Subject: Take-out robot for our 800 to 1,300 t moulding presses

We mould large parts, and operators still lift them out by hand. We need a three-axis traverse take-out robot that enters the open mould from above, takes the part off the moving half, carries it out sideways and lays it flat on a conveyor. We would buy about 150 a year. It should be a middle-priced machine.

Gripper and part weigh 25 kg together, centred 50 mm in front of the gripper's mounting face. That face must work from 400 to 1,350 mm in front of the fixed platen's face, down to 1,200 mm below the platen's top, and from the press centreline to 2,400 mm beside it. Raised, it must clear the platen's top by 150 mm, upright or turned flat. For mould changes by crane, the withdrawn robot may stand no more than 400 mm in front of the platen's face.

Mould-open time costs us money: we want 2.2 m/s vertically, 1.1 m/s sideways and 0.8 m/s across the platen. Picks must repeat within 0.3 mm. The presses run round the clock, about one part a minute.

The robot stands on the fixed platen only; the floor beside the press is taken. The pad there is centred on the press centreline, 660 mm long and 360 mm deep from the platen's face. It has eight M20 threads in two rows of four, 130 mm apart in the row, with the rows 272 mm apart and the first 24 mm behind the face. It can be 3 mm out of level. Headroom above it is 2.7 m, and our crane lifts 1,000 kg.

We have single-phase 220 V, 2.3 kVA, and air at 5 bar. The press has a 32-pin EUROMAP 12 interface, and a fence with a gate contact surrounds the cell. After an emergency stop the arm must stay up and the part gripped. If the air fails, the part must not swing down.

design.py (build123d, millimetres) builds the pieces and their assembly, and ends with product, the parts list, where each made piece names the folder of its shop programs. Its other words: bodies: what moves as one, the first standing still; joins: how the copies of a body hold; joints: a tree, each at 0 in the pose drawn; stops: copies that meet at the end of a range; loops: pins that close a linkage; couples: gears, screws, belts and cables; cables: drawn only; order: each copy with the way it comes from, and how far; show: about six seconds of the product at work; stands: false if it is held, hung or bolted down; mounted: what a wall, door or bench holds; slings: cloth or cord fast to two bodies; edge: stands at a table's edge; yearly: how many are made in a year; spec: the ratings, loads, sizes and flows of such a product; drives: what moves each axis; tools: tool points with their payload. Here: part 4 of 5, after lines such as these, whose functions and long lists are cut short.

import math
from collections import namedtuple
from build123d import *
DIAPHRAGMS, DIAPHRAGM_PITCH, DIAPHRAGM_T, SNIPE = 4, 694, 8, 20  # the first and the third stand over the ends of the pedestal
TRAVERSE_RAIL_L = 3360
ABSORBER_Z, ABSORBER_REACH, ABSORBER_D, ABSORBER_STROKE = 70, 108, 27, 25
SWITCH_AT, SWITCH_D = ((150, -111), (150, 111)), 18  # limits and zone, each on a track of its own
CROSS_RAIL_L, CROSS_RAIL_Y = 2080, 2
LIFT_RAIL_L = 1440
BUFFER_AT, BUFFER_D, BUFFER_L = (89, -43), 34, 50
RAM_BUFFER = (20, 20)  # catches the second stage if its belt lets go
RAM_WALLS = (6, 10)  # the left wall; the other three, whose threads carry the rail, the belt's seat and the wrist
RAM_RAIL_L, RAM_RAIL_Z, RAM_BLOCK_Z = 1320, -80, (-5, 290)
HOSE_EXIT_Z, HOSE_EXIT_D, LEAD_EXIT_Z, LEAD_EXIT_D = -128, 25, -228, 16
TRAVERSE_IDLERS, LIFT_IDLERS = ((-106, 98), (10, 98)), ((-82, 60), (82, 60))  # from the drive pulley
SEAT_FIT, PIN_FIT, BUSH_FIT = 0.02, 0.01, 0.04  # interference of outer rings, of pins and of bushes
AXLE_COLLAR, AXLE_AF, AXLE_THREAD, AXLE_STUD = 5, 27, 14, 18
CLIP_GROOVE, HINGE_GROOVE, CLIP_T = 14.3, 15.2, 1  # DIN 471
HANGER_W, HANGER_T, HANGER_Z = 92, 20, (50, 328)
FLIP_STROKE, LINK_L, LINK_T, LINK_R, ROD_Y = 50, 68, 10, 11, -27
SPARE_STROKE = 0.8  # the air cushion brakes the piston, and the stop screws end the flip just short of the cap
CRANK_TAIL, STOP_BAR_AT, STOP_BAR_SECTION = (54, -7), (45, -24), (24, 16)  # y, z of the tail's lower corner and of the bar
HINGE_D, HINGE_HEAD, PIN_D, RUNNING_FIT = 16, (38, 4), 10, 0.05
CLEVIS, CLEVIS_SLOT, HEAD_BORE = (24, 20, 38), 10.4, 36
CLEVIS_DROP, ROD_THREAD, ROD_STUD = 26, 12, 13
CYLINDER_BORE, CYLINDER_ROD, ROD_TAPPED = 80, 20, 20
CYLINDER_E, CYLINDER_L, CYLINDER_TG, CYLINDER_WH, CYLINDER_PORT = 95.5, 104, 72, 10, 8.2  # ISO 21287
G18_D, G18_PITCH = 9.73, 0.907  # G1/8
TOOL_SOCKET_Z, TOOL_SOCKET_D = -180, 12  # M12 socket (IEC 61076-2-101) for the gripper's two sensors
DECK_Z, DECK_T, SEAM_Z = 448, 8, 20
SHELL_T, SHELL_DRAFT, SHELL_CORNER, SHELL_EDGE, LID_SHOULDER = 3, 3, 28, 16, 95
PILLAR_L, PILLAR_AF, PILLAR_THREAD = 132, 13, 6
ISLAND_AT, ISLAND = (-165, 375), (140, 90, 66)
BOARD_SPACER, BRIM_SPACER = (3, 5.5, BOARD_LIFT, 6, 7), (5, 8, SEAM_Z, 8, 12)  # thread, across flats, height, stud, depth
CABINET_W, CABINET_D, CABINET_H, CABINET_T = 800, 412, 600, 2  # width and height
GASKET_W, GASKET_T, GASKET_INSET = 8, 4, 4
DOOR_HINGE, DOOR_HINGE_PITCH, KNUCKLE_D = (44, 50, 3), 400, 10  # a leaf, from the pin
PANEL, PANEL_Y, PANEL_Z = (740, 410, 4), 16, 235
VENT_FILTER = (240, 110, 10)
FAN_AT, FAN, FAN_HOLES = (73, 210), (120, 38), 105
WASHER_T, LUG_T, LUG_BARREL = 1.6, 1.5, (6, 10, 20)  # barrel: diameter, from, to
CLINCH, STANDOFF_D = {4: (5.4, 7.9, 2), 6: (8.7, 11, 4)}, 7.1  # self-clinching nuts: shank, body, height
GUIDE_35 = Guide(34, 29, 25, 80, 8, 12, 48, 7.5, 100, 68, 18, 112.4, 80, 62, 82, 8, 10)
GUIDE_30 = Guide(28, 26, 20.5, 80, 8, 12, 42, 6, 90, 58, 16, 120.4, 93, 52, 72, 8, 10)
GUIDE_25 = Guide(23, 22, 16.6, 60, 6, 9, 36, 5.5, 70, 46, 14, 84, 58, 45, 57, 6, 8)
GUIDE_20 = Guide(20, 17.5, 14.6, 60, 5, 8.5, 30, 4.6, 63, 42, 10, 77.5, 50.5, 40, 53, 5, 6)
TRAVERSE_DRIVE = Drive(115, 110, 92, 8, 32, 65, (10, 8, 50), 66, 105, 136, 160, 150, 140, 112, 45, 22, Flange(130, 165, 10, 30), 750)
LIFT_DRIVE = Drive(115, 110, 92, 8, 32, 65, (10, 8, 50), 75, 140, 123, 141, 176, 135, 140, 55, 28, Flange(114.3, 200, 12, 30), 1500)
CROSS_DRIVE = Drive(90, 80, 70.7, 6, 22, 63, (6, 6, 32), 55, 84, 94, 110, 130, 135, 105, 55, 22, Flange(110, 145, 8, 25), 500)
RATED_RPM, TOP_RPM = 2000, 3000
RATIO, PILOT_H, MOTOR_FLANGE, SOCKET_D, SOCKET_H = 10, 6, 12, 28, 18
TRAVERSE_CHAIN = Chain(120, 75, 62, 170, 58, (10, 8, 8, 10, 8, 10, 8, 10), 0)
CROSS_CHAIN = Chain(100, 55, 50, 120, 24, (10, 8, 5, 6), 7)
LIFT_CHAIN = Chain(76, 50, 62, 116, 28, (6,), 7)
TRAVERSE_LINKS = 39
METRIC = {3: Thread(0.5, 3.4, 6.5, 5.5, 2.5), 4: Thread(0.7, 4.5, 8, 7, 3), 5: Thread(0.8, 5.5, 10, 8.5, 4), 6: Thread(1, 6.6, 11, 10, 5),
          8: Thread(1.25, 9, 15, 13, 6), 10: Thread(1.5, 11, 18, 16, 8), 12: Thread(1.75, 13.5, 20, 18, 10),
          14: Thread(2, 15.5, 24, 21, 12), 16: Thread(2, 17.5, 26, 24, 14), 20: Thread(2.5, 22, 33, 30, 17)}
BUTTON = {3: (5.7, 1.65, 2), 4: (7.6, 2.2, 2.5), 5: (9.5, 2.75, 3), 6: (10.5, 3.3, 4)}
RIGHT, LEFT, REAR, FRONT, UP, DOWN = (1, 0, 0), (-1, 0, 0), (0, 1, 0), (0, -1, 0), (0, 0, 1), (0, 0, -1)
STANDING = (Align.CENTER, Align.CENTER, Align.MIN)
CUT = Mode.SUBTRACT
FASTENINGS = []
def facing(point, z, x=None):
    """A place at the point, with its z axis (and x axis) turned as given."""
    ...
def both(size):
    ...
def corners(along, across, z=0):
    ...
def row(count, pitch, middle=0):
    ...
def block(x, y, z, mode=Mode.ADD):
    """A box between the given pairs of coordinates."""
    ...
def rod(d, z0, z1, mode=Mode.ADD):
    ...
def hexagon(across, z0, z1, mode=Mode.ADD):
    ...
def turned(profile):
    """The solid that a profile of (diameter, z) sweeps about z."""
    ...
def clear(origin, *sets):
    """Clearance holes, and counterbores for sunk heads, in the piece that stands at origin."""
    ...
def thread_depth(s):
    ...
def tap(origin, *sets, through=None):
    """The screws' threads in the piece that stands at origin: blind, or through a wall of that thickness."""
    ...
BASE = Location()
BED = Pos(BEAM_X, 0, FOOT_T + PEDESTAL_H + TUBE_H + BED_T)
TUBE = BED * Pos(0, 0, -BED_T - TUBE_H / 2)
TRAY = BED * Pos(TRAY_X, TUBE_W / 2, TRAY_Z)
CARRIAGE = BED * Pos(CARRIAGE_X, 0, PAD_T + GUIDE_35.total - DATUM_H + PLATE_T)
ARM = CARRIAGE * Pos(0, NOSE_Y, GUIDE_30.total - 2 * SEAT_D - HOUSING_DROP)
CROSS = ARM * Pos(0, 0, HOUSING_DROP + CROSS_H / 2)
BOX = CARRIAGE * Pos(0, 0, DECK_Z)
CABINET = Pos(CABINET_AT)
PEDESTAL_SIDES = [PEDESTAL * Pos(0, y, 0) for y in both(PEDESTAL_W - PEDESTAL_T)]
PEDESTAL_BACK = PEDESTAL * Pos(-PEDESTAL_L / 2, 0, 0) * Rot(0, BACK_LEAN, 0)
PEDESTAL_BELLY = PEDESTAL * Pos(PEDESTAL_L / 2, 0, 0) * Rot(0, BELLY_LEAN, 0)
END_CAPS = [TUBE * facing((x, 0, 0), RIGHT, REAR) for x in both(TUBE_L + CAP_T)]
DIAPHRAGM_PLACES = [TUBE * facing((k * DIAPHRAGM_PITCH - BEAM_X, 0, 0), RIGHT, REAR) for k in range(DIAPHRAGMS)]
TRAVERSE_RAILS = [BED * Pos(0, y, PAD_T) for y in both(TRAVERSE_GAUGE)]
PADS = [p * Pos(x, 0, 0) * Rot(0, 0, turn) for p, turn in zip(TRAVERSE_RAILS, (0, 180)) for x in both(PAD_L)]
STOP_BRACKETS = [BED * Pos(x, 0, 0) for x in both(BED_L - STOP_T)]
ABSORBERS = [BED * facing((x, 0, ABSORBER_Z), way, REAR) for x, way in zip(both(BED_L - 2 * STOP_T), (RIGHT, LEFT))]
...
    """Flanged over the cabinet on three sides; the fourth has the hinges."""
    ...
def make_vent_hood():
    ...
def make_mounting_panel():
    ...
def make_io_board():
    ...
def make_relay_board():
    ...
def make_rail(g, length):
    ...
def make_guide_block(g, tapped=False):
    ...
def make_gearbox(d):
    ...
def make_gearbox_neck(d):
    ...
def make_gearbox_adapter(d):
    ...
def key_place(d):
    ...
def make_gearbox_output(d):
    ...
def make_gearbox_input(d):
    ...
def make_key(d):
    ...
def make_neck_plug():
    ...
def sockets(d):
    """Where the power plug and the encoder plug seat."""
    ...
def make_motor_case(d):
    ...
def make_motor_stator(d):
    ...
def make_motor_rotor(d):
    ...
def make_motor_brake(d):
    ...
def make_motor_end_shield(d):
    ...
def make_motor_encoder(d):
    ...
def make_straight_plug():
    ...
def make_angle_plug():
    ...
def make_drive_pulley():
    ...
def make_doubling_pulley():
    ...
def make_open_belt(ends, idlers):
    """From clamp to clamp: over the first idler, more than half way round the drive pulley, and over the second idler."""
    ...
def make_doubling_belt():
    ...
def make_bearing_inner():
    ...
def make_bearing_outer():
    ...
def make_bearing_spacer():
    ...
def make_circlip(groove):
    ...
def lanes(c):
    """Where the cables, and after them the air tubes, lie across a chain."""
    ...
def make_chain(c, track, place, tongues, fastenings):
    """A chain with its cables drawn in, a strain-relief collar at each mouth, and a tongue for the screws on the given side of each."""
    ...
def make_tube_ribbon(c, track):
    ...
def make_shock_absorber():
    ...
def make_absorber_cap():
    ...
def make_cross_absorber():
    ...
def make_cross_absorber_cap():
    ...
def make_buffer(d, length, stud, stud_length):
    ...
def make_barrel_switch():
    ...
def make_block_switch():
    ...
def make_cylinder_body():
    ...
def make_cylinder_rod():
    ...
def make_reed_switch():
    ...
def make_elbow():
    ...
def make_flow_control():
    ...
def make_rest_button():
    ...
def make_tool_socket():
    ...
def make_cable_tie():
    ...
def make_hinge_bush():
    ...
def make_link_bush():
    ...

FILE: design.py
def make_valve_island():
    length, width, height = ISLAND
    with BuildPart() as island:
        Box(length, width + 26, ISLAND_SCREWS.grip, align=STANDING)
        Box(length, width, 26, align=STANDING)
        block((length / 2 - 22, length / 2), both(width), (0, height))  # end plate with the push-in ports
        with Locations(*[(x, 0, 26) for x in row(5, 22, -12)]):  # three valves and two ejectors
            Box(19, width - 8, 28, align=STANDING)
            with Locations((0, -26, 28), (0, 26, 28)):
                Box(17, 22, 8, align=STANDING)
        block((-length / 2, 24 - length / 2), (-width / 2 - 34, -width / 2 - 14), (0, 40))  # the wrist's pair of pilot-operated check valves
        block((-length / 2, 12 - length / 2), (-width / 2 - 14, -width / 2), (0, 26))
        clear(ISLAND_PLACE, ISLAND_SCREWS)
    return island.part


def make_air_unit():
    with BuildPart() as unit:
        Box(104, 40, 3, align=STANDING)
        block(both(64), both(56), (3, 73))
        with Locations(facing((0, 0, 40), REAR)):
            add(turned([(0, -130), (12, -130), (12, -118), (48, -108), (48, -28), (0, -28)]))  # bowl and drain
            add(turned([(0, 28), (42, 28), (38, 62), (0, 62)]))  # knob
        rod(44, 73, 90)  # gauge with pressure switch
        clear(AIR_UNIT, AIR_UNIT_SCREWS)
    return unit.part


# ---------------------------------------------------------------- bought: electrics
def make_panel_unit(name):
    """A cased unit on a back plate with two fixing tabs; its terminals are on its top and bottom faces."""
    u = UNITS[name]
    with BuildPart() as unit:
        Box(u.width, u.height, u.depth, align=STANDING)
        chamfer(unit.edges().filter_by(Axis.X).group_by(Axis.Z)[-1], 6)
        Box(u.width, u.height + 30, 3, align=STANDING)
        block(both(u.width - 14), both(u.height / 3), (u.depth, u.depth + 5))
        with Locations(*[(x, 0, z) for x in both(u.width) for z in row(5, 10, u.depth / 2)]):  # ribs
            Box(4, u.height - 24, 4, mode=CUT)
        clear(UNIT_PLACES[name], UNIT_SCREWS[name])
    return unit.part


def control_case(width, height, depth):
    with BuildSketch() as plan:
        RectangleRounded(width, height, 6)
    extrude(plan.sketch, amount=depth)


def make_main_switch():
    with BuildPart() as switch:
        control_case(80, 110, 70)
        rod(56, 70, 76)
        block(both(12), both(52), (76, 98))
        tap(MAIN_SWITCH, CONTROL_SCREWS[0])
    return switch.part


def make_stop_station():
    with BuildPart() as station:
        control_case(70, 70, 52)
        rod(22, 30, 52, CUT)
        tap(STOP_BUTTON, CONTROL_SCREWS[1])
    return station.part


def make_stop_mushroom():
    with BuildPart() as button:
        add(turned([(0, 30), (22, 30), (22, 52), (29, 52), (29, 68), (40, 70), (40, 78), (30, 84), (0, 85)]))
    return button.part


def make_press_socket():
    """EUROMAP 12: sixteen pins and sixteen sockets in a double-lever housing."""
    with BuildPart() as housing:
        control_case(90, 124, 14)
        control_case(80, 96, 36)
        block(both(72), both(88), (24, 36), CUT)
        for x, mode, z in ((-18, Mode.ADD, 33), (18, CUT, 15)):
            with Locations((x, 0)):
                with GridLocations(14, 9, 2, 8):
                    rod(2.5, 24, z, mode)
        for y in both(104):
            block(both(60), (y - 4, y + 4), (14, 46))
        tap(PRESS_SOCKET, CONTROL_SCREWS[2])
    return housing.part


def make_junction_box():
    with BuildPart() as case:
        control_case(90, 110, 40)
        fillet(case.edges().group_by(Axis.Z)[-1], 2)
        clear(JUNCTION, JUNCTION_SCREWS)
    return case.part


def make_cable_transit():
    with BuildPart() as frame:
        control_case(146, 50, TRANSIT_SCREWS.grip)
        for lane, d in zip(lanes(TRAVERSE_CHAIN), TRAVERSE_CHAIN.cables):
            with Locations((-lane, 0)):
                Hole(d / 2 + 0.1)
        clear(TRANSIT, TRANSIT_SCREWS)
    return frame.part


def make_fan():
    side, height = FAN
    with BuildPart() as fan:
        control_case(side, side, height)
        Hole(side / 2 - 3)
        rod(48, 3, height)
        with PolarLocations(0, 2, 45, 180):
            block(both(side), both(5), (height - 3, height))
        with PolarLocations(38, 7):
            with Locations((0, 0, height / 2 - 1)):
                Box(32, 26, 1.5, rotation=(50, 0, 0))
        tap(FAN_PLACE, FAN_SCREWS)
    return fan.part


def make_fan_filter():
    with BuildPart() as guard:
        with BuildSketch(Plane.XY.offset(-CABINET_T)):
            RectangleRounded(150, 150, 8)
            with GridLocations(0, 9, 1, 11):
                Rectangle(88, 6, mode=CUT)
        extrude(amount=-14)
        clear(FAN_PLACE, FAN_SCREWS)
    return guard.part


def make_vent_filter():
    width, height, depth = VENT_FILTER
    with BuildPart() as frame:
        with BuildSketch(Plane.XY.offset(-CABINET_T)):
            RectangleRounded(width, height, 5)
            with GridLocations(0, 9, 1, 10):
                Rectangle(width - 24, 7, mode=CUT)
        extrude(amount=-depth)
    return frame.part


def make_door_gasket():
    with BuildPart() as gasket:
        with BuildSketch():
            Rectangle(CABINET_W - 2 * GASKET_INSET, CABINET_H - 2 * GASKET_INSET)
            offset(amount=-GASKET_W, mode=CUT)
        extrude(amount=-GASKET_T)
    return gasket.part


def make_hinge_leaf(pin):
    """Half of a corner hinge; its pin is the y axis."""
    length, height, t = DOOR_HINGE
    r = KNUCKLE_D / 2
    with BuildPart() as leaf:
        block((-length, -r - 1), both(height), (-r, t - r))
        block((-r - 1, 0), (0, height / 2), (-r, t - r))
        with Locations(facing((0, 0, 0), REAR)):
            rod(KNUCKLE_D, 0, height / 2)
            if pin:
                rod(r, 3 - height / 2, 0)
            else:
                rod(r + 0.1, 0, height / 2, CUT)
        clear(DOOR_LEAVES[0], LEAF_SCREWS[1])
    return leaf.part


def make_gland():
    with BuildPart() as gland:
        hexagon(19, 0, 5)
        add(turned([(0, -8), (16, -8), (16, 8), (19, 8), (19, 18), (14, 23), (0, 23)]))
        Hole(5)
    return gland.part


def make_grommet(hole, groove):
    barb, flange, bore = hole + 2, hole + 6, hole - 6
    with BuildPart() as grommet:
        add(turned([(bore, -2.5), (hole - 1, -2.5), (barb, 0), (hole, 0), (hole, groove), (flange, groove), (flange - 2, groove + 2.5), (bore, groove + 2.5)]))
    return grommet.part


def make_earth_lug():
    d, start, end = LUG_BARREL
    with BuildPart() as lug:
        rod(12, 0, LUG_T)
        block((0, start + 1), both(d - 1), (0, LUG_T))
        rod(6.4, 0, LUG_T, CUT)
        with Locations(facing((0, 0, d / 2), RIGHT)):
            rod(d, start, end)
            rod(4, start + 2, end, CUT)
    return lug.part


# ---------------------------------------------------------------- bought: fasteners
def shank(d, length):
    return [(0, -length), (d - 1, -length), (d, 0.5 - length), (d, 0)]


def make_screw(d, length):
    size = METRIC[d]
    with BuildPart() as screw:
        add(turned([*shank(d, length), (size.head, 0), (size.head, 0.9 * d), (0.9 * size.head, d), (0, d)]))
        hexagon(size.key, 0.45 * d, d, CUT)
    return screw.part


def make_button_screw(d, length):
    head, height, key = BUTTON[d]
    with BuildPart() as screw:
        add(turned([*shank(d, length), (head, 0), (head, 0.15 * height), (0.9 * head, 0.4 * height), (0.68 * head, 0.8 * height), (0.48 * head, height), (0, height)]))
        hexagon(key, 0.35 * height, height, CUT)
    return screw.part


def make_hex_screw(d, length):
    with BuildPart() as screw:
        add(turned([*shank(d, length), (0, 0)]))
        hexagon(1.5 * d, 0, 0.625 * d)
    return screw.part


def make_set_screw(d, length):
    with BuildPart() as screw:
        add(turned([*shank(d, length), (0, 0)]))
        hexagon(d / 2, -0.6 * d, 0, CUT)
    return screw.part


def make_stud(d, length):
    with BuildPart() as stud:
        rod(d, -length, 0)
        chamfer(stud.edges().filter_by(GeomType.CIRCLE), 0.5)
    return stud.part


def make_nut(d, across, height):
    with BuildPart() as nut:
        hexagon(across, 0, height)
        Hole(d / 2)
    return nut.part


def make_dowel(d, length):
    with BuildPart() as dowel:
        rod(d + PIN_FIT, 0, length)
        chamfer(dowel.edges().filter_by(GeomType.CIRCLE), d / 10)
    return dowel.part


def make_clinch_nut(d):
    neck, body, height = CLINCH[d]
    with BuildPart() as nut:
        add(turned([(d, -0.9), (neck, -0.9), (neck, 0), (body, 0), (body, height), (d, height)]))
    return nut.part


def make_clinch_standoff():
    with BuildPart() as standoff:
        rod(STANDOFF_D, 0, PANEL_Y)
        Hole(2.5)
    return standoff.part


def make_clinch_stud():
    with BuildPart() as stud:
        rod(6, 0, 16)
        chamfer(stud.edges().sort_by(Axis.Z)[-1], 0.6)
    return stud.part


def make_lock_washer():
    """DIN 127 B for M6, pressed flat."""
    with BuildPart() as washer:
        rod(11.8, 0, WASHER_T)
        Hole(3.05)
        block((-6, 0), both(0.8), (0, WASHER_T), CUT)
    return washer.part


def make_spacer(d, across, height, stud, depth):
    with BuildPart() as spacer:
        hexagon(across, 0, height)
        rod(d, -stud, 0)
        rod(d, height - depth, height, CUT)
    return spacer.part


# ---------------------------------------------------------------- assembly
def copies(piece, places):
    return [place * piece for place in places]


def places_of(kind):
    return [p for s in FASTENINGS if s.kind == kind for p in s.places]


def screw_copies(make, d, length, head="Screw"):
    return copies(make(d, length), places_of(f"{head} M{d}x{length}"))


PLUG_SEATS = {axis: [place * seat for seat in sockets(d)] for axis, (place, d) in GEARS.items()}
NECK_PLUGS = [place * facing((0, 3 - d.neck_d / 2, d.neck - 14), FRONT) for place, d in GEARS.values()]
KEYS = {axis: place * key_place(d) for axis, (place, d) in GEARS.items()}

if __name__ == "__main__":
    assembly = Compound(children=[
        TRAVERSE_LOOP * make_chain(TRAVERSE_CHAIN, TRAVERSE_TRACK, TRAVERSE_LOOP, (-1, 1), (TRAY_CHAIN_SCREWS, RISER_SCREWS[0])),  # Energy chain of the traverse-1
        CROSS_LOOP * make_chain(CROSS_CHAIN, CROSS_TRACK, CROSS_LOOP, (-1, 1), (BEAM_CHAIN_SCREWS, RISER_SCREWS[1])),  # Energy chain of the cross beam-1
        LIFT_LOOP * make_chain(LIFT_CHAIN, LIFT_TRACK, LIFT_LOOP, (-1, -1), LIFT_CHAIN_SCREWS),  # Energy chain of the lift-1
        CROSS_LOOP * make_tube_ribbon(CROSS_CHAIN, CROSS_TRACK),  # Air tubes inside the cross beam chain-1
        LIFT_LOOP * make_tube_ribbon(LIFT_CHAIN, LIFT_TRACK),  # Air tubes inside the lift chain-1

        BASE * make_foot(),  # Foot-1
        *copies(make_pedestal_side(), PEDESTAL_SIDES),  # Pedestal side
        PEDESTAL_BACK * make_pedestal_back(),  # Pedestal back-1
        PEDESTAL_BELLY * make_pedestal_belly(),  # Pedestal belly-1
        TUBE * make_traverse_tube(),  # Traverse tube-1
        *copies(make_end_cap(), END_CAPS),  # End cap
        BED * make_rail_bed(),  # Rail bed-1
        *copies(make_diaphragm(), DIAPHRAGM_PLACES),  # Diaphragm
        *copies(make_rail_pad(), PADS),  # Rail pad
        *copies(make_rail(GUIDE_35, TRAVERSE_RAIL_L), TRAVERSE_RAILS),  # Traverse rail
        *copies(make_stop_bracket(), STOP_BRACKETS),  # Stop bracket
        *copies(make_shock_absorber(), ABSORBERS),  # Shock absorber
        *copies(make_absorber_cap(), ABSORBERS),  # Absorber cap
        *copies(make_nut(ABSORBER_D, 32, 8), ABSORBER_NUTS),  # Absorber nut
        TRAY * make_chain_tray(),  # Chain tray-1
        *copies(make_switch_cam(), CAMS),  # Switch cam
        ZONE_CAM * make_zone_cam(),  # Zone cam-1
        AIR_UNIT * make_air_unit(),  # Air unit-1

        CARRIAGE * make_carriage_plate(),  # Carriage plate-1
        *copies(make_guide_block(GUIDE_35), TRAVERSE_BLOCKS[:3]),  # Traverse block
        *copies(make_guide_block(GUIDE_35, tapped=True), TRAVERSE_BLOCKS[3:]),  # Rear traverse block
        *copies(make_guide_block(GUIDE_30), CROSS_BLOCKS),  # Crosswise block
        SEAT * make_motor_seat(),  # Motor seat-1
        SEAT * make_mesh_shim(),  # Mesh shim-1
        MOUNT * make_motor_mount(),  # Motor mount-1
        RIB * make_motor_rib(),  # Motor rib-1
        *copies(make_stop_post(), STOP_POSTS),  # Stop post
        *copies(make_cross_absorber(), CROSS_ABSORBERS),  # Crosswise absorber
        *copies(make_cross_absorber_cap(), CROSS_ABSORBERS),  # Crosswise absorber cap
        SENSOR_POST_PLACE * make_sensor_post(),  # Sensor post-1
        *copies(make_block_switch(), SENSORS),  # Block switch
        *copies(make_barrel_switch(), SWITCHES),  # Barrel switch
        *copies(make_traverse_guard(), TRAVERSE_GUARDS),  # Traverse guard

        TRAVERSE_GEAR * make_gearbox(TRAVERSE_DRIVE),  # Traverse gearbox-1
        TRAVERSE_GEAR * make_gearbox_neck(TRAVERSE_DRIVE),  # Traverse gearbox neck-1
        TRAVERSE_GEAR * make_gearbox_adapter(TRAVERSE_DRIVE),  # Traverse gearbox adapter-1
        TRAVERSE_GEAR * make_gearbox_output(TRAVERSE_DRIVE),  # Traverse gearbox output-1
        TRAVERSE_GEAR * make_gearbox_input(TRAVERSE_DRIVE),  # Traverse gearbox input-1
        TRAVERSE_GEAR * make_motor_case(TRAVERSE_DRIVE),  # Traverse motor case-1
        TRAVERSE_GEAR * make_motor_stator(TRAVERSE_DRIVE),  # Traverse motor stator-1
        TRAVERSE_GEAR * make_motor_rotor(TRAVERSE_DRIVE),  # Traverse motor rotor-1
        TRAVERSE_GEAR * make_motor_end_shield(TRAVERSE_DRIVE),  # Traverse motor end shield-1
        TRAVERSE_GEAR * make_motor_encoder(TRAVERSE_DRIVE),  # Traverse motor encoder-1
        CROSS_GEAR * make_gearbox(CROSS_DRIVE),  # Crosswise gearbox-1
        CROSS_GEAR * make_gearbox_neck(CROSS_DRIVE),  # Crosswise gearbox neck-1
        CROSS_GEAR * make_gearbox_adapter(CROSS_DRIVE),  # Crosswise gearbox adapter-1
        CROSS_GEAR * make_gearbox_output(CROSS_DRIVE),  # Crosswise gearbox output-1
        CROSS_GEAR * make_gearbox_input(CROSS_DRIVE),  # Crosswise gearbox input-1
        CROSS_GEAR * make_motor_case(CROSS_DRIVE),  # Crosswise motor case-1
        CROSS_GEAR * make_motor_stator(CROSS_DRIVE),  # Crosswise motor stator-1
        CROSS_GEAR * make_motor_rotor(CROSS_DRIVE),  # Crosswise motor rotor-1
        CROSS_GEAR * make_motor_end_shield(CROSS_DRIVE),  # Crosswise motor end shield-1
        CROSS_GEAR * make_motor_encoder(CROSS_DRIVE),  # Crosswise motor encoder-1
        LIFT_GEAR * make_gearbox(LIFT_DRIVE),  # Lift gearbox-1
        LIFT_GEAR * make_gearbox_neck(LIFT_DRIVE),  # Lift gearbox neck-1
        LIFT_GEAR * make_gearbox_adapter(LIFT_DRIVE),  # Lift gearbox adapter-1
        LIFT_GEAR * make_gearbox_output(LIFT_DRIVE),  # Lift gearbox output-1
        LIFT_GEAR * make_gearbox_input(LIFT_DRIVE),  # Lift gearbox input-1
        LIFT_GEAR * make_motor_case(LIFT_DRIVE),  # Lift motor case-1
        LIFT_GEAR * make_motor_stator(LIFT_DRIVE),  # Lift motor stator-1
        LIFT_GEAR * make_motor_rotor(LIFT_DRIVE),  # Lift motor rotor-1
        LIFT_GEAR * make_motor_brake(LIFT_DRIVE),  # Lift motor brake-1
        LIFT_GEAR * make_motor_encoder(LIFT_DRIVE),  # Lift motor encoder-1
        *copies(make_neck_plug(), NECK_PLUGS),  # Neck plug
        *copies(make_straight_plug(), PLUG_SEATS["Traverse"] + PLUG_SEATS["Crosswise"]),  # Straight plug
        *copies(make_angle_plug(), PLUG_SEATS["Lift"]),  # Angle plug
        *copies(make_key(TRAVERSE_DRIVE), [KEYS["Traverse"], KEYS["Lift"]]),  # Pulley key
        KEYS["Crosswise"] * make_key(CROSS_DRIVE),  # Pinion key-1
        PINION * make_pinion(),  # Pinion-1
        *copies(make_drive_pulley(), DRIVE_PULLEYS),  # Drive pulley
        *copies(make_idler(), IDLERS),  # Idler
        *copies(make_doubling_pulley(), DOUBLING_PULLEYS),  # Doubling pulley
        *copies(make_wheel_axle(), AXLES),  # Wheel axle
        *copies(make_bearing_inner(), BEARINGS),  # Bearing inner ring
        *copies(make_bearing_outer(), BEARINGS),  # Bearing outer ring
        *copies(make_bearing_spacer(), BEARING_SPACERS),  # Bearing spacer
        *copies(make_circlip(CLIP_GROOVE), AXLE_CLIPS),  # Axle circlip
        TRAVERSE_BELT * make_open_belt(TRAVERSE_ENDS, TRAVERSE_IDLERS),  # Toothed belt of the traverse-1
        LIFT_BELT * make_open_belt(LIFT_ENDS, LIFT_IDLERS),  # Toothed belt of the lift-1
        DOUBLING_BELT * make_doubling_belt(),  # Toothed belt of the telescope-1
        ANCHOR * make_belt_anchor(),  # Belt anchor-1
        *copies(make_belt_tensioner(), TENSIONERS),  # Belt tensioner
        *copies(make_wide_clamp(), WIDE_CLAMPS),  # Wide clamp
        *copies(make_narrow_clamp(), NARROW_CLAMPS),  # Narrow clamp
        *copies(make_nut(8, 13, 6.8), DRAW_NUTS + STOP_NUTS),  # Lock nut
        *copies(make_nut(8, 13, 4), JAM_NUTS),  # Jam nut

        CROSS * make_cross_beam(),  # Cross beam-1
        *copies(make_rail(GUIDE_30, CROSS_RAIL_L), CROSS_RAILS),  # Crosswise rail
        TAIL * make_tail_plate(),  # Tail plate-1
        *copies(make_flag(), CROSS_FLAGS + LIFT_FLAGS),  # Flag
        RACK * make_rack(),  # Rack-1
        SCALE * make_scale(),  # Scale-1
        *copies(make_chain_trough(), TROUGHS),  # Chain trough
        *copies(make_stop_dog(), DOGS),  # Stop dog
        ARM * make_nose_plate(),  # Nose plate-1
        TIE_PLACE * make_nose_tie(),  # Nose tie-1
        CHEEK * make_housing_cheek(),  # Housing cheek-1
        WALL * make_lift_wall(),  # Lift wall-1
        SWITCH_ARM_PLACE * make_switch_arm(),  # Switch arm-1
        STOP_BLOCK_PLACE * make_stop_block(),  # Stop block-1
        WALL * make_drive_cover(),  # Drive cover-1
        LIFT_GUARD_PLACE * make_lift_guard(),  # Lift guard-1
        JUNCTION * make_junction_box(),  # Junction box-1
        CHAIN_GUIDE * make_chain_guide(),  # Chain guide-1
        CHEEK_SEAT * make_cheek_seat(),  # Cheek seat-1
        *copies(make_guide_block(GUIDE_20, tapped=True), LIFT_BLOCKS),  # Lift block

        STAGE * make_first_stage(),  # First stage-1
        *copies(make_rail(GUIDE_20, LIFT_RAIL_L), LIFT_RAILS),  # Lift rail
        *copies(make_guide_block(GUIDE_25), RAM_BLOCKS),  # Ram block
        *copies(make_end_plate(), END_PLATES),  # End plate
        *copies(make_buffer(BUFFER_D, BUFFER_L, 8, 14), LIFT_BUFFERS),  # Lift buffer
        *copies(make_pulley_bracket(), PULLEY_BRACKETS),  # Pulley bracket
        RAM_BUFFER_PLACE * make_buffer(*RAM_BUFFER, 6, 12),  # Ram buffer-1
        COLUMN * make_column_cover(),  # Column cover-1
        RAM * make_second_stage(),  # Second stage-1
        RAM_RAIL * make_rail(GUIDE_25, RAM_RAIL_L),  # Ram rail-1
        RAM_SEAT * make_ram_seat(),  # Ram seat-1
        HOSE_EXIT * make_grommet(HOSE_EXIT_D, RAM_WALLS[1]),  # Hose grommet-1
        LEAD_EXIT * make_grommet(LEAD_EXIT_D, RAM_WALLS[0]),  # Lead grommet-1
        TOOL_SOCKET * make_tool_socket(),  # Tool socket-1
        BUNDLE_TIE * make_cable_tie(),  # Cable tie-1
        HEAD_BRACKET * make_head_bracket(),  # Head bracket-1

        HANGER * make_wrist_hanger(),  # Wrist hanger-1
        KEEPER * make_hanger_keeper(),  # Hanger keeper-1
        WRIST_HEAD * make_wrist_head(),  # Wrist head-1
        SHOE * make_guide_shoe(),  # Guide shoe-1
        *copies(make_wrist_fork(), FORKS),  # Wrist fork
        STOP_BAR * make_stop_bar(),  # Stop bar-1
        CYLINDER * make_cylinder_body(),  # Flip cylinder-1
        CYLINDER * Pos(0, 0, SPARE_STROKE) * make_cylinder_rod(),  # Flip piston rod-1
        *copies(make_flow_control(), FLOW_CONTROLS),  # Flow control
        *copies(make_reed_switch(), REED_SWITCHES),  # Reed switch
        CLEVIS_PLACE * make_rod_clevis(),  # Rod clevis-1
        CLEVIS_PLACE * facing((-CLEVIS[0] / 2, 0, 0), RIGHT) * make_dowel(PIN_D, CLEVIS[0]),  # Clevis pin-1
        LINK * make_wrist_link(),  # Wrist link-1
        *copies(make_link_bush(), [LINK, LINK * Pos(LINK_L, 0, 0)]),  # Link bush
        LINK * Pos(0, 0, -CRANK_PIN_L / 2) * make_dowel(PIN_D, CRANK_PIN_L),  # Crank pin-1
        *copies(make_wrist_crank(), CRANKS),  # Wrist crank
        *copies(make_rest_button(), RESTS),  # Rest button
        *copies(make_hinge_bush(), HINGE_BUSHES),  # Hinge bush
        HINGE_PIN * make_hinge_pin(),  # Hinge pin-1
        HINGE_PIN * Pos(0, 0, HANGER_W) * make_circlip(HINGE_GROOVE),  # Hinge circlip-1
        TOOL * make_tool_plate(),  # Tool plate-1
        MANIFOLD_PLACE * make_air_manifold(),  # Air manifold-1
        *copies(make_elbow(), ELBOWS),  # Elbow

        POST * make_post_foot(),  # Post foot-1
        POST_TUBE * make_post_tube(),  # Post tube-1
        POST_CAP * make_post_cap(),  # Post cap-1
        BOX * make_box_deck(),  # Box deck-1
        BOX * make_box_pan(),  # Box pan-1
        *copies(make_grommet(DROP_D, SHELL_T), DROPS),  # Floor grommet
        *copies(make_grommet(OUTLET_D, OUTLET_GROOVE), OUTLETS),  # Wall grommet
        BOX * make_box_lid(),  # Box lid-1
        *copies(make_box_pillar(), LID_PILLARS + PAN_PILLARS),  # Box pillar
        *copies(make_chain_riser(), RISERS),  # Chain riser
        ISLAND_PLACE * make_valve_island(),  # Valve island-1
        IO_BOARD_PLACE * make_io_board(),  # IO board-1
        *copies(make_spacer(*BOARD_SPACER), BOARD_SPACERS),  # Board spacer
        *copies(make_spacer(*BRIM_SPACER), BRIM_SPACERS),  # Brim spacer

        CABINET * make_cabinet_shell(),  # Cabinet shell-1
        LEFT_WALL * make_cabinet_left_wall(),  # Cabinet left wall-1
        RIGHT_WALL * make_cabinet_right_wall(),  # Cabinet right wall-1
        DOOR * make_cabinet_door(),  # Cabinet door-1
        *copies(make_door_jamb(), JAMBS),  # Door jamb
        DOOR * make_door_gasket(),  # Door gasket-1
        *copies(make_hinge_leaf(pin=True), WALL_LEAVES),  # Wall hinge leaf
        *copies(make_hinge_leaf(pin=False), DOOR_LEAVES),  # Door hinge leaf
        *copies(make_clinch_nut(6), DOOR_NUTS + GUIDE_NUTS + HEAD_NUTS + TRAY_NUTS),  # Clinch nut
        *copies(make_clinch_nut(4), WALL_NUTS + LEAF_NUTS[0] + LEAF_NUTS[1]),  # Small clinch nut
        *copies(make_clinch_stud(), EARTH_STUDS),  # Earth stud
        *copies(make_earth_lug(), EARTH_LUGS),  # Earth lug
        *copies(make_lock_washer(), [p * Pos(0, 0, LUG_T) for p in EARTH_LUGS]),  # Earth lock washer
        *copies(make_nut(6, 10, 5.2), [p * Pos(0, 0, LUG_T + WASHER_T) for p in EARTH_LUGS[:2]]),  # Earth nut
        *copies(make_clinch_standoff(), PANEL_STANDOFFS),  # Clinch standoff
        VENT_HOOD * make_vent_hood(),  # Vent hood-1
        VENT_HOOD * make_vent_filter(),  # Vent filter-1
        PANEL_PLACE * make_mounting_panel(),  # Mounting panel-1
        RELAY_BOARD_PLACE * make_relay_board(),  # Relay board-1
        UNIT_PLACES["Traverse amplifier"] * make_panel_unit("Traverse amplifier"),  # Traverse amplifier-1
        UNIT_PLACES["Crosswise amplifier"] * make_panel_unit("Crosswise amplifier"),  # Crosswise amplifier-1
        UNIT_PLACES["Lift amplifier"] * make_panel_unit("Lift amplifier"),  # Lift amplifier-1
        UNIT_PLACES["Controller"] * make_panel_unit("Controller"),  # Controller-1
        UNIT_PLACES["Power supply"] * make_panel_unit("Power supply"),  # Power supply-1
        UNIT_PLACES["Mains filter"] * make_panel_unit("Mains filter"),  # Mains filter-1
        UNIT_PLACES["Braking resistor"] * make_panel_unit("Braking resistor"),  # Braking resistor-1
        UNIT_PLACES["Circuit breaker"] * make_panel_unit("Circuit breaker"),  # Circuit breaker-1
        UNIT_PLACES["Contactor"] * make_panel_unit("Contactor"),  # Contactor-1
        UNIT_PLACES["Second contactor"] * make_panel_unit("Second contactor"),  # Second contactor-1
        UNIT_PLACES["Safety relay"] * make_panel_unit("Safety relay"),  # Safety relay-1
        UNIT_PLACES["Terminal strip"] * make_panel_unit("Terminal strip"),  # Terminal strip-1
        MAIN_SWITCH * make_main_switch(),  # Main switch-1
        STOP_BUTTON * make_stop_station(),  # Stop station-1
        STOP_BUTTON * make_stop_mushroom(),  # Stop button-1
        PRESS_SOCKET * make_press_socket(),  # Press socket-1
        TRANSIT * make_cable_transit(),  # Cable transit-1
        FAN_PLACE * make_fan(),  # Fan-1
        FAN_PLACE * make_fan_filter(),  # Fan filter-1
        *copies(make_gland(), GLANDS),  # Gland
        *copies(make_nut(16, 22, 5), GLAND_NUTS),  # Gland nut

        *screw_copies(make_screw, 4, 8),  # Screw M4x8
        *screw_copies(make_screw, 4, 16),  # Screw M4x16
        *screw_copies(make_screw, 4, 25),  # Screw M4x25
        *screw_copies(make_screw, 5, 10),  # Screw M5x10
        *screw_copies(make_screw, 5, 16),  # Screw M5x16
        *screw_copies(make_screw, 5, 20),  # Screw M5x20
        *screw_copies(make_screw, 5, 30),  # Screw M5x30
        *screw_copies(make_screw, 5, 40),  # Screw M5x40
        *screw_copies(make_screw, 6, 10),  # Screw M6x10
        *screw_copies(make_screw, 6, 12),  # Screw M6x12
        *screw_copies(make_screw, 6, 16),  # Screw M6x16
        *screw_copies(make_screw, 6, 20),  # Screw M6x20
        *screw_copies(make_screw, 6, 25),  # Screw M6x25
        *screw_copies(make_screw, 6, 30),  # Screw M6x30
        *screw_copies(make_screw, 6, 35),  # Screw M6x35
        *screw_copies(make_screw, 8, 20),  # Screw M8x20
        *screw_copies(make_screw, 8, 25),  # Screw M8x25
        *screw_copies(make_screw, 8, 30),  # Screw M8x30
        *screw_copies(make_screw, 8, 35),  # Screw M8x35
        *screw_copies(make_screw, 8, 45),  # Screw M8x45
        *screw_copies(make_screw, 8, 50),  # Screw M8x50
        *screw_copies(make_screw, 8, 120),  # Screw M8x120
        *screw_copies(make_screw, 10, 30),  # Screw M10x30
        *screw_copies(make_screw, 10, 35),  # Screw M10x35
        *screw_copies(make_screw, 10, 45),  # Screw M10x45
        *screw_copies(make_screw, 12, 30),  # Screw M12x30
        *screw_copies(make_screw, 12, 40),  # Screw M12x40
        *screw_copies(make_button_screw, 3, 6, "Button screw"),  # Button screw M3x6
        *screw_copies(make_button_screw, 3, 8, "Button screw"),  # Button screw M3x8
        *screw_copies(make_button_screw, 4, 8, "Button screw"),  # Button screw M4x8
        *screw_copies(make_button_screw, 4, 10, "Button screw"),  # Button screw M4x10
        *screw_copies(make_button_screw, 5, 12, "Button screw"),  # Button screw M5x12
        *screw_copies(make_button_screw, 6, 12, "Button screw"),  # Button screw M6x12
        *screw_copies(make_button_screw, 6, 16, "Button screw"),  # Button screw M6x16
        *screw_copies(make_button_screw, 6, 35, "Button screw"),  # Button screw M6x35
        *screw_copies(make_hex_screw, 20, 30, "Hex screw"),  # Hex screw M20x30
        *screw_copies(make_set_screw, 3, 5, "Set screw"),  # Set screw M3x5
        *screw_copies(make_set_screw, 6, 10, "Set screw"),  # Set screw M6x10
        *screw_copies(make_set_screw, 8, 40, "Set screw"),  # Set screw M8x40
        *screw_copies(make_set_screw, 12, 30, "Set screw"),  # Set screw M12x30
        *screw_copies(make_stud, 8, 55, "Stud"),  # Stud M8x55
        *copies(make_dowel(6, 12), places_of("Dowel 6x12")),  # Dowel 6x12
        *copies(make_dowel(8, 20), places_of("Dowel 8x20")),  # Dowel 8x20
    ])


# ---------------------------------------------------------------- pieces
CREAM, WHITE, BLACK = "#e6e2d8 paint", "#dfe5ea paint", "#17171a paint"

STEEL, SHEET_STEEL, FREE_STEEL, GEAR_STEEL = "mild steel S235", "steel DC01", "free-cutting steel 11SMnPb30", "steel C45"
ALLOY, EXTRUSION, ALLOY_SHEET = "aluminium 6061-T6", "aluminium 6063-T6", "aluminium 5052-H32"
MADE = {
    (STEEL, CREAM): ["Foot", "Pedestal side", "Pedestal back", "Pedestal belly", "Traverse tube", "Diaphragm", "End cap", "Rail bed", "Rail pad",
                     "Post foot", "Post tube", "Post cap", "Flag"],
    (STEEL, "zinc steel"): ["Stop bracket", "Switch cam", "Zone cam", "Belt tensioner", "Stop post", "Stop dog", "Wrist link", "Stop bar"],
    (SHEET_STEEL, CREAM): ["Chain tray", "Chain trough", "Tail plate"],
    (SHEET_STEEL, WHITE): ["Traverse guard", "Lift guard", "Drive cover", "Chain guide", "Column cover", "Head bracket", "Cabinet shell", "Cabinet left wall", "Cabinet right wall", "Cabinet door", "Door jamb", "Vent hood"],
    (SHEET_STEEL, "zinc steel"): ["Mounting panel", "Mesh shim"],
    (FREE_STEEL, "zinc steel"): ["Box pillar"],
    (GEAR_STEEL, "blackened steel"): ["Pinion"],
    ("alloy steel 42CrMo4", "blackened steel"): ["Wheel axle"],
    (GEAR_STEEL, "steel"): ["Rack"],
    (GEAR_STEEL, "nickel"): ["Hinge pin"],
    (ALLOY, CREAM): ["Carriage plate", "Motor seat", "Motor mount", "Motor rib", "Nose plate", "Nose tie", "Housing cheek"],
    (ALLOY, "black anodised aluminium"): ["Lift wall", "Air manifold"],
    (ALLOY, "aluminium"): ["Sensor post", "Belt anchor", "Wide clamp", "Narrow clamp", "Stop block", "End plate", "Pulley bracket", "Cheek seat", "Ram seat", "Wrist hanger",
                           "Hanger keeper", "Wrist head", "Wrist fork", "Wrist crank", "Rod clevis", "Tool plate", "Box deck", "Chain riser", "Idler", "Switch arm"],
    (EXTRUSION, CREAM): ["Cross beam"],
    (EXTRUSION, "aluminium"): ["First stage", "Second stage"],
    (ALLOY_SHEET, "aluminium"): ["Scale"],
    ("ABS", "#dfe5ea plastic"): ["Box lid", "Box pan"],
    ("FR4", "#1d6b3a plastic"): ["IO board", "Relay board"],
    ("acetal (POM)", "black plastic"): ["Guide shoe"],
}


def spot(place, *point):
    """A point of the given frame, as a list of coordinates."""
    return [round(v, 3) for v in (place * Pos(*(point or (0, 0, 0)))).position]


def way(place, sense=1):
    return [round(sense * v, 6) + 0 for v in Plane(place).z_dir]


def thread(d, top, bottom, male=False, pitch=None, at=Location()):
    return {"male": male, "d": d, "pitch": pitch or METRIC[d].pitch, "from": spot(at, 0, 0, top), "to": spot(at, 0, 0, bottom)}


def tapped(origin, *sets, depth=None):
    return [thread(s.d, -s.grip, -s.grip - (depth or thread_depth(s)), at=origin.inverse() * p) for s in sets for p in s.places]


def bought(name, finish, material, grams, *threads):
    return {"bought": name, "finish": finish, "material": material, "grams": round(grams, 1), **({"threads": list(threads)} if threads else {})}


def guide_pieces(axis, size, length, rail_grams, block_grams):
    name = f"profile rail and carriage {size}, {length} long"
    return {f"{axis} rail": bought(name, "blackened steel", "bearing steel", rail_grams * length), f"{axis} block": bought(name, "blackened steel", "bearing steel", block_grams)}


def standoff(d, across, height, stud, depth):
    return bought(f"brass standoff M{d} x {height}, male-female", "brass", "brass", across**2 * height / 140, thread(d, 0, -stud, True), thread(d, height, height - depth))


def motor_torque(d):
    return d.watts / (RATED_RPM * math.pi / 30)


def drive_pieces(axis, motor_grams, gear_grams, neck_finish, rear_part):
    place, d = GEARS[axis]
    motor = f"AC servo motor 230 V {d.watts} W, {motor_torque(d):.2f} N m at {RATED_RPM} rpm, top speed {TOP_RPM} rpm, with absolute encoder" + " and 24 V brake" * (rear_part == "brake")
    gear = f"planetary gearbox {d.frame}, {RATIO}:1, for a {d.axle} mm motor shaft"
    # The motor's mass is shared out among its parts
    shares = {"case": (BLACK, "aluminium", 0.24), "stator": ("copper", "steel", 0.4), "rotor": ("steel", "steel", 0.2), rear_part: ("steel", "steel", 0.1), "encoder": (BLACK, "aluminium", 0.06)}
    return {f"{axis} gearbox": bought(gear, "aluminium", "steel", 0.4 * gear_grams, *tapped(place, GEARBOX_SCREWS[axis], depth=20)),
            f"{axis} gearbox neck": bought(gear, neck_finish, "aluminium", 0.15 * gear_grams),
            f"{axis} gearbox adapter": bought(gear, "aluminium", "aluminium", 0.15 * gear_grams, *tapped(place, MOTOR_SCREWS[axis], depth=d.adapter - d.neck)),
            f"{axis} gearbox output": bought(gear, "steel", "steel", 0.23 * gear_grams),
            f"{axis} gearbox input": bought(gear, "steel", "steel", 0.07 * gear_grams, *tapped(place, HUB_SCREWS[axis], depth=10)),
            **{f"{axis} motor {part}": bought(motor, finish, material, share * motor_grams) for part, (finish, material, share) in shares.items()}}


def belt(name, grams):
    return {**bought(f"timing belt HTD 8M, high-flex steel cord, {name}", "black rubber", "rubber", grams), "flexible": True}


STOPPING = "with quick-stop input, safe torque off and dynamic brake"
OWN_RESISTOR = "built-in braking resistor 40 ohm 60 W"
CONTACTOR = ("contactor 25 A, coil 24 V, with mirror contact", 450)
CABINET_UNITS = {"Traverse amplifier": (f"servo amplifier 230 V 750 W, 5.4 A, 16 A peak, {OWN_RESISTOR}, {STOPPING}", 1500),
                 "Crosswise amplifier": (f"servo amplifier 230 V 500 W, 3.2 A, 9.6 A peak, {OWN_RESISTOR}, {STOPPING}", 1000),
                 "Lift amplifier": (f"servo amplifier 230 V 1.5 kW, 9.7 A, 29 A peak, brake output, {STOPPING}", 2200), "Controller": ("three-axis robot controller 24 V 15 W", 1500),
                 "Power supply": ("enclosed power supply 230 V to 24 V 6.5 A", 700), "Mains filter": ("mains filter 250 V 16 A", 600),
                 "Braking resistor": ("braking resistor 40 ohm 200 W with thermal switch", 800), "Circuit breaker": ("circuit breaker 2-pole C16, 230 V", 250),
                 "Contactor": CONTACTOR, "Second contactor": CONTACTOR, "Safety relay": ("configurable safety relay 24 V, 20 inputs, 4 outputs of 2 A with settable delay", 250),
                 "Terminal strip": ("terminal strip 18 x 2.5 mm2 with earth terminals", 300)}
ABSORBER = "hydraulic shock absorber M27 x 1.5, stroke 25, 340 J in an emergency, with cap"
CROSS_ABSORBER = "hydraulic shock absorber M27 x 1.5, stroke 25, 210 J in an emergency, with button"
FLIP_CYLINDER = f"double-acting air cylinder ISO 21287, bore {CYLINDER_BORE}, stroke {FLIP_STROKE}, air cushions at both ends, rod tapped M{ROD_THREAD}"
CORNER_HINGE = "screw-on corner hinge for enclosures, 50 high, pin 5"
GLAND = "nylon cable gland M16 x 1.5 for cables to 10 mm"
STOP_STATION = "emergency stop station 70 x 70, 40 mm head, 2 NC"
CROSS_HARNESS, LIFT_HARNESS = "energy chain 100 x 55, R120, harnessed with four cables and seven tubes", "energy chain 76 x 50, R116, harnessed with one cable and seven tubes"
STANDARDS = {"Screw": "ISO4762", "Button screw": "ISO7380", "Hex screw": "ISO4017", "Set screw": "ISO4026", "Stud": "ROD", "Dowel": "ISO2338"}

PIECES = {
    **{name: {"folder": name.lower().replace(" ", "_"), "material": material, "finish": finish} for (material, finish), names in MADE.items() for name in names},
    **{s.kind: {"bought": f"{STANDARDS[head]} {size}"} for s in FASTENINGS for head, size in [s.kind.rsplit(" ", 1)]},
    **guide_pieces("Traverse", "35, flanged", TRAVERSE_RAIL_L, 6.3, 1560),
    **guide_pieces("Crosswise", "30, long flanged", CROSS_RAIL_L, 4.47, 1440),
    **guide_pieces("Lift", "20, flanged", LIFT_RAIL_L, 2.21, 400),
    **guide_pieces("Ram", "25, flanged", RAM_RAIL_L, 3.21, 590),
    **drive_pieces("Traverse", 8000, 7800, "aluminium", "end shield"),
    **drive_pieces("Crosswise", 6000, 3900, "aluminium", "end shield"),
    **drive_pieces("Lift", 13000, 8800, BLACK, "brake"),
    **{name: bought(title, "#4a4f57 plastic", "ABS", grams) for name, (title, grams) in CABINET_UNITS.items()},
    "Neck plug": bought("push-in plug for a 14 mm hole", "black plastic", "PE", 2),
    "Straight plug": bought("keyed circular motor plug, straight, with cable clamp and boot, 30 A", "black plastic", "PA6", 120),
    "Angle plug": bought("keyed circular motor plug, angled, with cable clamp and boot, 30 A", "black plastic", "PA6", 140),
    "Pulley key": bought("parallel key DIN 6885 A 10 x 8 x 50", "steel", "steel", 30),
    "Pinion key": bought("parallel key DIN 6885 A 6 x 6 x 32", "steel", "steel", 9),
    "Drive pulley": bought("timing pulley HTD 32-8M-30, bore 32 with keyway", "blackened steel", "steel", 1300, *tapped(TRAVERSE_BELT, WHEEL_SCREWS["Traverse"], depth=10)),
    "Doubling pulley": bought("toothed idler pulley HTD 24-8M-20, seats for 6202 bearings", "aluminium", "aluminium", 170),
    "Bearing inner ring": {"bought": "BEARING 6202"},
    "Bearing outer ring": {"bought": "BEARING 6202"},
    "Bearing spacer": bought("ground spacer ring 15 x 20 x 8", "steel", "steel", 9),
    "Axle circlip": {**bought("retaining ring for a 15 mm shaft, DIN 471", "blackened steel", "spring steel", 0.7), "flexible": True},
    "Hinge circlip": {**bought("retaining ring for a 16 mm shaft, DIN 471", "blackened steel", "spring steel", 0.8), "flexible": True},
    "Toothed belt of the traverse": belt("30 wide, open length", 620),
    "Toothed belt of the lift": belt("30 wide, open length", 290),
    "Toothed belt of the telescope": belt("20 wide, joined endless, 366 teeth", 330),
    "Lock nut": {"bought": "ISO4032 M8"},
    "Jam nut": {"bought": "ISO4035 M8"},
    "Shock absorber": bought(ABSORBER, "steel", "steel", 400, thread(ABSORBER_D, 22, -93, True, 1.5)),
    "Absorber cap": bought(ABSORBER, "white plastic", "polyurethane", 100),
    "Absorber nut": bought("lock nut M27 x 1.5, 32 across flats", "steel", "steel", 20, thread(ABSORBER_D, 8, 0, pitch=1.5)),
    "Crosswise absorber": bought(CROSS_ABSORBER, "blackened steel", "steel", 330, thread(ABSORBER_D, 32, -67, True, 1.5)),
    "Crosswise absorber cap": bought(CROSS_ABSORBER, "steel", "steel", 40),
    "Ram buffer": bought("urethane buffer 20 x 20, stud M6", "white plastic", "polyurethane", 12, thread(6, 0, -12, True)),
    "Lift buffer": bought("urethane buffer 34 x 50, stud M8", "white plastic", "polyurethane", 75, thread(8, 0, -14, True)),
    "Block switch": bought("inductive proximity switch, block, 24 V PNP, 8 mm range", "#c8322a plastic", "PBT", 35),
    "Barrel switch": bought("inductive proximity switch M18 x 1, flush, 24 V PNP, 5 mm range", "steel", "brass", 110, thread(SWITCH_D, 0, -60, True, 1)),
    "Air unit": bought("filter regulator with non-return valve, gauge, 24 V pressure switch and 10 mm push-in ports, 10 bar", "#c9ccd0 plastic", "aluminium", 600),
    "Valve island": bought("valve island 24 V: two 5/2 solenoid valves, a 5/3 with pilot-operated check valves, two vacuum ejectors with vacuum switches", "aluminium", "aluminium", 1500),
    "Flip cylinder": bought(FLIP_CYLINDER, "aluminium", "aluminium", 1506,
                            *[thread(G18_D, 0, -7.5, pitch=G18_PITCH, at=CYLINDER.inverse() * p) for p in FLOW_CONTROLS]),
    "Flip piston rod": bought(FLIP_CYLINDER, "steel", "steel", 226, thread(ROD_THREAD, CYLINDER_L + CYLINDER_WH, CYLINDER_L + CYLINDER_WH - ROD_TAPPED)),
    "Flow control": bought("push-in flow control elbow G1/8, 6 mm tube", "black plastic", "PBT", 20, thread(G18_D, 0, -4, True, G18_PITCH)),
    "Elbow": bought("push-in elbow M5, 6 mm tube, swivelling, 10 bar", "black plastic", "PBT", 6, thread(5, 0, -4, True)),
    "Reed switch": bought("reed switch for a cylinder's groove, 24 V", "black plastic", "PBT", 6),
    "Rest button": bought("hardened rest button DIN 6321 A, 10 x 6", "blackened steel", "tool steel", 5.5),
    "Tool socket": bought("M12 sensor socket, 4-pole, 24 V 4 A, panel thread M12 x 1", "nickel", "brass", 18, thread(TOOL_SOCKET_D, 0, -RAM_WALLS[0], True, 1)),
    "Cable tie": bought("cable tie 4.8 wide, trimmed", "black plastic", "PA6", 0.6),
    "Clevis pin": {"bought": f"ISO2338 {PIN_D}x{CLEVIS[0]}"},
    "Crank pin": {"bought": f"ISO2338 {PIN_D}x{CRANK_PIN_L}"},
    "Link bush": bought("composite bush 10 x 12 x 10", "bronze", "bronze", 2.6),
    "Hinge bush": bought("flanged composite bush 16 x 18 x 12, flange 24", "bronze", "bronze", 6),
    "Board spacer": standoff(*BOARD_SPACER),
    "Brim spacer": standoff(*BRIM_SPACER),
    "Energy chain of the traverse": bought(f"closed energy chain 120 x 75, R170, {TRAVERSE_LINKS} links, harnessed with seven cables and an air hose", "#141418 plastic", "PA6", 7800),
    "Energy chain of the cross beam": bought(CROSS_HARNESS, "#141418 plastic", "PA6", 4000),
    "Energy chain of the lift": bought(LIFT_HARNESS, "#141418 plastic", "PA6", 1500),
    "Air tubes inside the cross beam chain": bought(CROSS_HARNESS, "#2b7fd0 plastic", "polyurethane", 360),
    "Air tubes inside the lift chain": bought(LIFT_HARNESS, "#2b7fd0 plastic", "polyurethane", 190),
    "Junction box": bought("junction box 110 x 90 x 40 with terminals and grommets", "#dfe5ea plastic", "ABS", 220),
    "Clinch nut": {"bought": "CLINCH M6"},
    "Small clinch nut": {"bought": "CLINCH M4"},
    "Earth stud": {"bought": "STUD M6x16"},
    "Earth lug": bought("crimped ring terminal for 4 mm2, M6", "tin", "copper", 3),
    "Earth lock washer": bought("spring lock washer for M6, DIN 127 B", "zinc steel", "spring steel", 1),
    "Earth nut": {"bought": "ISO4032 M6"},
    **{f"{name} grommet": bought(f"rubber grommet for a hole of {hole} in a wall of {wall}", "black rubber", "rubber", hole / 6) for name, hole, wall in (
        ("Floor", DROP_D, SHELL_T), ("Wall", OUTLET_D, OUTLET_GROOVE), ("Hose", HOSE_EXIT_D, RAM_WALLS[1]), ("Lead", LEAD_EXIT_D, RAM_WALLS[0]))},
    "Clinch standoff": {"bought": f"STANDOFF M5x{PANEL_Y}"},
    "Main switch": bought("enclosed main switch, 2-pole, 230 V 25 A", "#c9ccd0 plastic", "ABS", 350, *tapped(MAIN_SWITCH, CONTROL_SCREWS[0])),
    "Stop station": bought(STOP_STATION, "#e8c21a plastic", "ABS", 150, *tapped(STOP_BUTTON, CONTROL_SCREWS[1])),
    "Stop button": bought(STOP_STATION, "#c8322a plastic", "ABS", 40),
    "Press socket": bought("EUROMAP 12 socket, 16 pins and 16 sockets, 10 A", "aluminium", "aluminium", 450, *tapped(PRESS_SOCKET, CONTROL_SCREWS[2])),
    "Cable transit": bought("split cable entry frame with eight grommets", "black plastic", "PA6", 90),
    "Fan": bought("fan 120 x 38, 24 V 5 W", "black plastic", "PBT", 250, *tapped(FAN_PLACE, FAN_SCREWS)),
    "Fan filter": bought("fan guard with filter mat, 150 x 150", "black plastic", "ABS", 120),
    "Vent filter": bought("self-adhesive grille with filter mat, 240 x 110", "black plastic", "ABS", 110),
    "Door gasket": bought(f"self-adhesive EPDM foam strip {GASKET_W} x {GASKET_T}", "black rubber", "foam", 14),
    "Wall hinge leaf": bought(CORNER_HINGE, "zinc steel", "steel", 65),
    "Door hinge leaf": bought(CORNER_HINGE, "zinc steel", "steel", 58),
    "Gland": bought(GLAND, "black plastic", "PA6", 7, thread(16, 0, -8, True, 1.5)),
    "Gland nut": bought("locknut M16 x 1.5, nylon", "black plastic", "PA6", 1.3, thread(16, 5, 0, pitch=1.5)),
}
PIECES["Wheel axle"]["threads"] = [thread(AXLE_THREAD, 0, -AXLE_STUD, True)]
PIECES["Box pillar"]["threads"] = [thread(PILLAR_THREAD, 0, PILLAR_STUD[0][1], True)]
PIECES["Stop bar"]["threads"] = [*tapped(STOP_BAR, FLIPPED_STOP, depth=STOP_BAR_SECTION[0]), *tapped(STOP_BAR, UPRIGHT_STOP, depth=STOP_BAR_SECTION[1])]
for runner, like, size in (("Rear traverse block", "Traverse block", GUIDE_35), ("Lift block", "Lift block", GUIDE_20)):
    PIECES[runner] = {**PIECES[like], "threads": [thread(size.tapped, 0, -size.flange, at=Pos(p)) for p in corners(size.along, size.across, size.total)]}
PIECES["Box deck"]["threads"] = [thread(PILLAR_THREAD, 0, -DECK_T, at=BOX.inverse() * p) for p in LID_PILLARS + PAN_PILLARS]
for carrier, origin, axles in (("Carriage plate", CARRIAGE, AXLES[:2]), ("Lift wall", WALL, AXLES[2:4]), ("Pulley bracket", PULLEY_BRACKETS[1], AXLES[5:])):
    PIECES[carrier]["threads"] = [thread(AXLE_THREAD, 0, -AXLE_STUD, at=origin.inverse() * p) for p in axles]


# ---------------------------------------------------------------- bodies and order of assembly
BODIES = {}


def each(name, *numbers):
    return [f"{name}-{k}" for k in numbers or (1,)]


def screw_names(fastening):
    before = sum(len(s.places) for s in FASTENINGS[:[id(s) for s in FASTENINGS].index(id(fastening))] if s.kind == fastening.kind)
    return each(fastening.kind, *range(before + 1, before + len(fastening.places) + 1))


class Body:
    """What moves as one. A copy becomes part of it with the step that puts it in."""

    def __init__(self, name):
        self.name, self.copies = name, BODIES.setdefault(name, [])

    def has(self, name, *numbers):
        self.copies += each(name, *numbers)
        return each(name, *numbers)

    def put(self, name, *numbers, side=UP, travel=120):
        return step(self.has(name, *numbers), side, travel)

    def screw(self, *sets, room=5):
        steps = []
        for s in sets:
            self.copies += screw_names(s)
            steps.append(step(screw_names(s), way(s.places[0]), s.length + s.sunk + room))
        return steps


def step(names, side, travel):
    return {"put": names, "from": list(side), "travel": travel}


def group(name, steps, side, travel):
    """Built aside, then put in as one."""
    return [{"group": name, "steps": steps}, step([f"@{name}"], side, travel)]


frame, carriage, beam, stage, ram = (Body(name) for name in ("frame", "carriage", "cross beam", "first stage", "second stage"))
tool, link, piston = Body("tool"), Body("flip link"), Body("flip piston")
WHEEL_NAMES = ["first traverse idler", "second traverse idler", "lower lift idler", "upper lift idler", "lower doubling pulley", "upper doubling pulley"]
WHEEL_COPIES = [("Idler", k) for k in (1, 2, 3, 4)] + [("Doubling pulley", k) for k in (1, 2)]
WHEEL_CARRIERS = [carriage, carriage, beam, beam, stage, stage]


def wheel_steps(k):
    carrier, wheel, out = WHEEL_CARRIERS[k], Body(WHEEL_NAMES[k]), way(AXLES[k])
    bearings = [step(carrier.has("Bearing inner ring", n) + wheel.has("Bearing outer ring", n), way(AXLES[k], sense), 20) for n, sense in ((2 * k + 1, -1), (2 * k + 2, 1))]
    spacer = carrier.put("Bearing spacer", k + 1, side=out, travel=30)
    return [carrier.put("Wheel axle", k + 1, side=out, travel=20), *group(WHEEL_NAMES[k], [wheel.put(*WHEEL_COPIES[k]), bearings[0], spacer, bearings[1]], out, 45),
            carrier.put("Axle circlip", k + 1, side=out, travel=10)]


def drive_steps(axis, body, key, wheel, rear_part, plug):
    """The gearbox goes in with its wheel, then the motor goes on the gearbox."""
    place, output, rotor, k = GEARS[axis][0], Body(f"{axis.lower()} output"), Body(f"{axis.lower()} rotor"), list(GEARS).index(axis)
    gearbox = [c for part in ("", " neck", " adapter") for c in body.has(f"{axis} gearbox{part}")] + output.has(f"{axis} gearbox output") + rotor.has(f"{axis} gearbox input")
    motor = [c for part in ("case", "stator", rear_part, "encoder") for c in body.has(f"{axis} motor {part}")] + rotor.has(f"{axis} motor rotor")
    return [*group(f"{axis.lower()} gearbox", [step(gearbox, UP, 100), output.put(*key, side=way(KEYS[axis]), travel=20), output.put(*wheel, side=way(place, -1), travel=80),
                                                *output.screw(WHEEL_SCREWS[axis])], way(place), 120),
            *body.screw(GEARBOX_SCREWS[axis]), step(motor, way(place), 80), *body.screw(MOTOR_SCREWS[axis]), *rotor.screw(HUB_SCREWS[axis]),
            body.put("Neck plug", k + 1, side=way(NECK_PLUGS[k]), travel=15), body.put(*plug, side=REAR, travel=20)]


def stop_post_steps(k, tip, tail):
    absorber = [step(carriage.has("Crosswise absorber", k) + carriage.has("Crosswise absorber cap", k), UP, 100), carriage.put("Absorber nut", 2 * k + 3, side=tail)]
    return group(f"stop post {k}", [carriage.put("Stop post", k), *group(f"crosswise absorber {k}", absorber, tip, 120), carriage.put("Absorber nut", 2 * k + 4, side=tail)], UP, 60)


def tensioner_steps(k, body, inward, outward, *on_the_bench):
    """The studs go through the wall; the nuts outside draw the belt tight, and those inside lock them."""
    jam_nuts = [body.put("Jam nut", 2 * k - 3, 2 * k - 2, side=outward)] if k > 1 else []
    return [*group(f"tensioner {k}", [body.put("Belt tensioner", k), *body.screw(DRAW_STUDS[k - 1]), *jam_nuts, *on_the_bench], inward, 50),
            body.put("Lock nut", 2 * k - 1, 2 * k, side=outward, travel=30)]


def laid_in(names):
    """Belts are threaded round their wheels; chains are unrolled into place"""
    return {"put": names, "in_place": "threaded"}


FRAME_STEPS = [
    frame.put("Foot"), frame.put("Pedestal back"), frame.put("Pedestal belly"), frame.put("Pedestal side", 1, side=FRONT), frame.put("Pedestal side", 2, side=REAR),
    frame.put("Traverse tube"), frame.put("Diaphragm", *range(1, DIAPHRAGMS + 1), travel=200), frame.put("End cap", 1, side=LEFT), frame.put("End cap", 2, side=RIGHT),
    frame.put("Rail bed"), frame.put("Rail pad", 1, 3), frame.put("Rail pad", 2, 4), *frame.screw(FOOT_SCREWS),
    frame.put("Traverse rail", 1, 2), frame.put("Switch cam", 1, 2), frame.put("Zone cam"), *frame.screw(TRAVERSE_RAIL_SCREWS, CAM_SCREWS, ZONE_SCREWS),
    *group("tray", [frame.put("Chain tray"), frame.put("Clinch nut", 11, 12, side=DOWN)], REAR, 120), frame.put("Air unit", side=REAR), *frame.screw(TRAY_SCREWS, AIR_UNIT_SCREWS)]

CARRIAGE_STEPS = [
    carriage.put("Carriage plate"), *drive_steps("Traverse", carriage, ("Pulley key", 1), ("Drive pulley", 1), "end shield", ("Straight plug", 1, 2)), *wheel_steps(0), *wheel_steps(1),
    carriage.put("Traverse block", 1, 2, 3, side=DOWN), *carriage.screw(TRAVERSE_BLOCK_SCREWS),
    carriage.put("Traverse guard", 1, 2, side=DOWN), *carriage.screw(TRAVERSE_GUARD_SCREWS), laid_in(carriage.has("Toothed belt of the traverse"))]
STOP_STEPS = [
    frame.put("Stop bracket", 1, 2), *frame.screw(STOP_SCREWS),
    *[s for k, (inward, outward) in enumerate(((RIGHT, LEFT), (LEFT, RIGHT))) for s in (
        *group(f"absorber {k + 1}", [step(frame.has("Shock absorber", k + 1) + frame.has("Absorber cap", k + 1), UP, 100), frame.put("Absorber nut", 2 * k + 1, side=outward)], inward, 120),
        frame.put("Absorber nut", 2 * k + 2, side=outward))]]
CROSS_DRIVE_STEPS = [
    carriage.put("Motor mount"), carriage.put("Motor rib", side=LEFT), *carriage.screw(RIB_SCREWS), carriage.put("Motor seat", side=DOWN), *carriage.screw(MOUNT_SCREWS, RIB_FOOT_SCREWS),
    *drive_steps("Crosswise", carriage, ("Pinion key",), ("Pinion",), "end shield", ("Straight plug", 3, 4))]
BEAM_STEPS = [
    beam.put("Cross beam"), beam.put("Crosswise rail", 1, 2, side=DOWN), beam.put("Rack", side=LEFT), beam.put("Scale", side=RIGHT), beam.put("Flag", 1, 2, side=RIGHT),
    beam.put("Stop dog", 2, side=DOWN), beam.put("Tail plate", side=REAR), *beam.screw(TAIL_SCREWS, CROSS_RAIL_SCREWS, RACK_SCREWS, SCALE_SCREWS, CROSS_FLAG_SCREWS, DOG_DOWELS[1], DOG_SCREWS[1]),
    beam.put("Chain trough", 1, 2), *beam.screw(TROUGH_SCREWS, NOSE_DOWELS)]
WALL_STEPS = [
    beam.put("Lift wall"), *drive_steps("Lift", beam, ("Pulley key", 2), ("Drive pulley", 2), "brake", ("Angle plug", 1, 2)), *wheel_steps(2), *wheel_steps(3),
    beam.put("Switch arm", side=RIGHT), beam.put("Block switch", 3), *beam.screw(SWITCH_ARM_SCREWS, SENSOR_SCREWS[2]), beam.put("Junction box", side=LEFT), *beam.screw(JUNCTION_SCREWS)]
STAGE_STEPS = [
    stage.put("First stage"), stage.put("Lift rail", 1, 2, side=REAR), stage.put("Flag", 3, 4, side=REAR), stage.put("Ram block", 1, 2, side=FRONT),
    *stage.screw(LIFT_RAIL_SCREWS, LIFT_FLAG_SCREWS, RAM_BLOCK_SCREWS), stage.put("Pulley bracket", 1, 2, side=RIGHT), *stage.screw(*BRACKET_SCREWS), *wheel_steps(4), *wheel_steps(5),
    stage.put("Ram buffer", travel=20)]
RAM_STEPS = [ram.put("Second stage"), ram.put("Ram rail", side=REAR), ram.put("Tool socket", side=LEFT, travel=20),
             *group("head bracket", [ram.put("Head bracket"), ram.put("Clinch nut", 9, 10, side=FRONT)], FRONT, 120), *ram.screw(RAM_RAIL_SCREWS, HEAD_BRACKET_SCREWS)]
LINKAGE_STEPS = [
    link.put("Wrist link"), link.put("Link bush", 1, 2, side=RIGHT), piston.put("Rod clevis"), piston.put("Clevis pin", side=RIGHT), *piston.screw(CLEVIS_SCREW)]
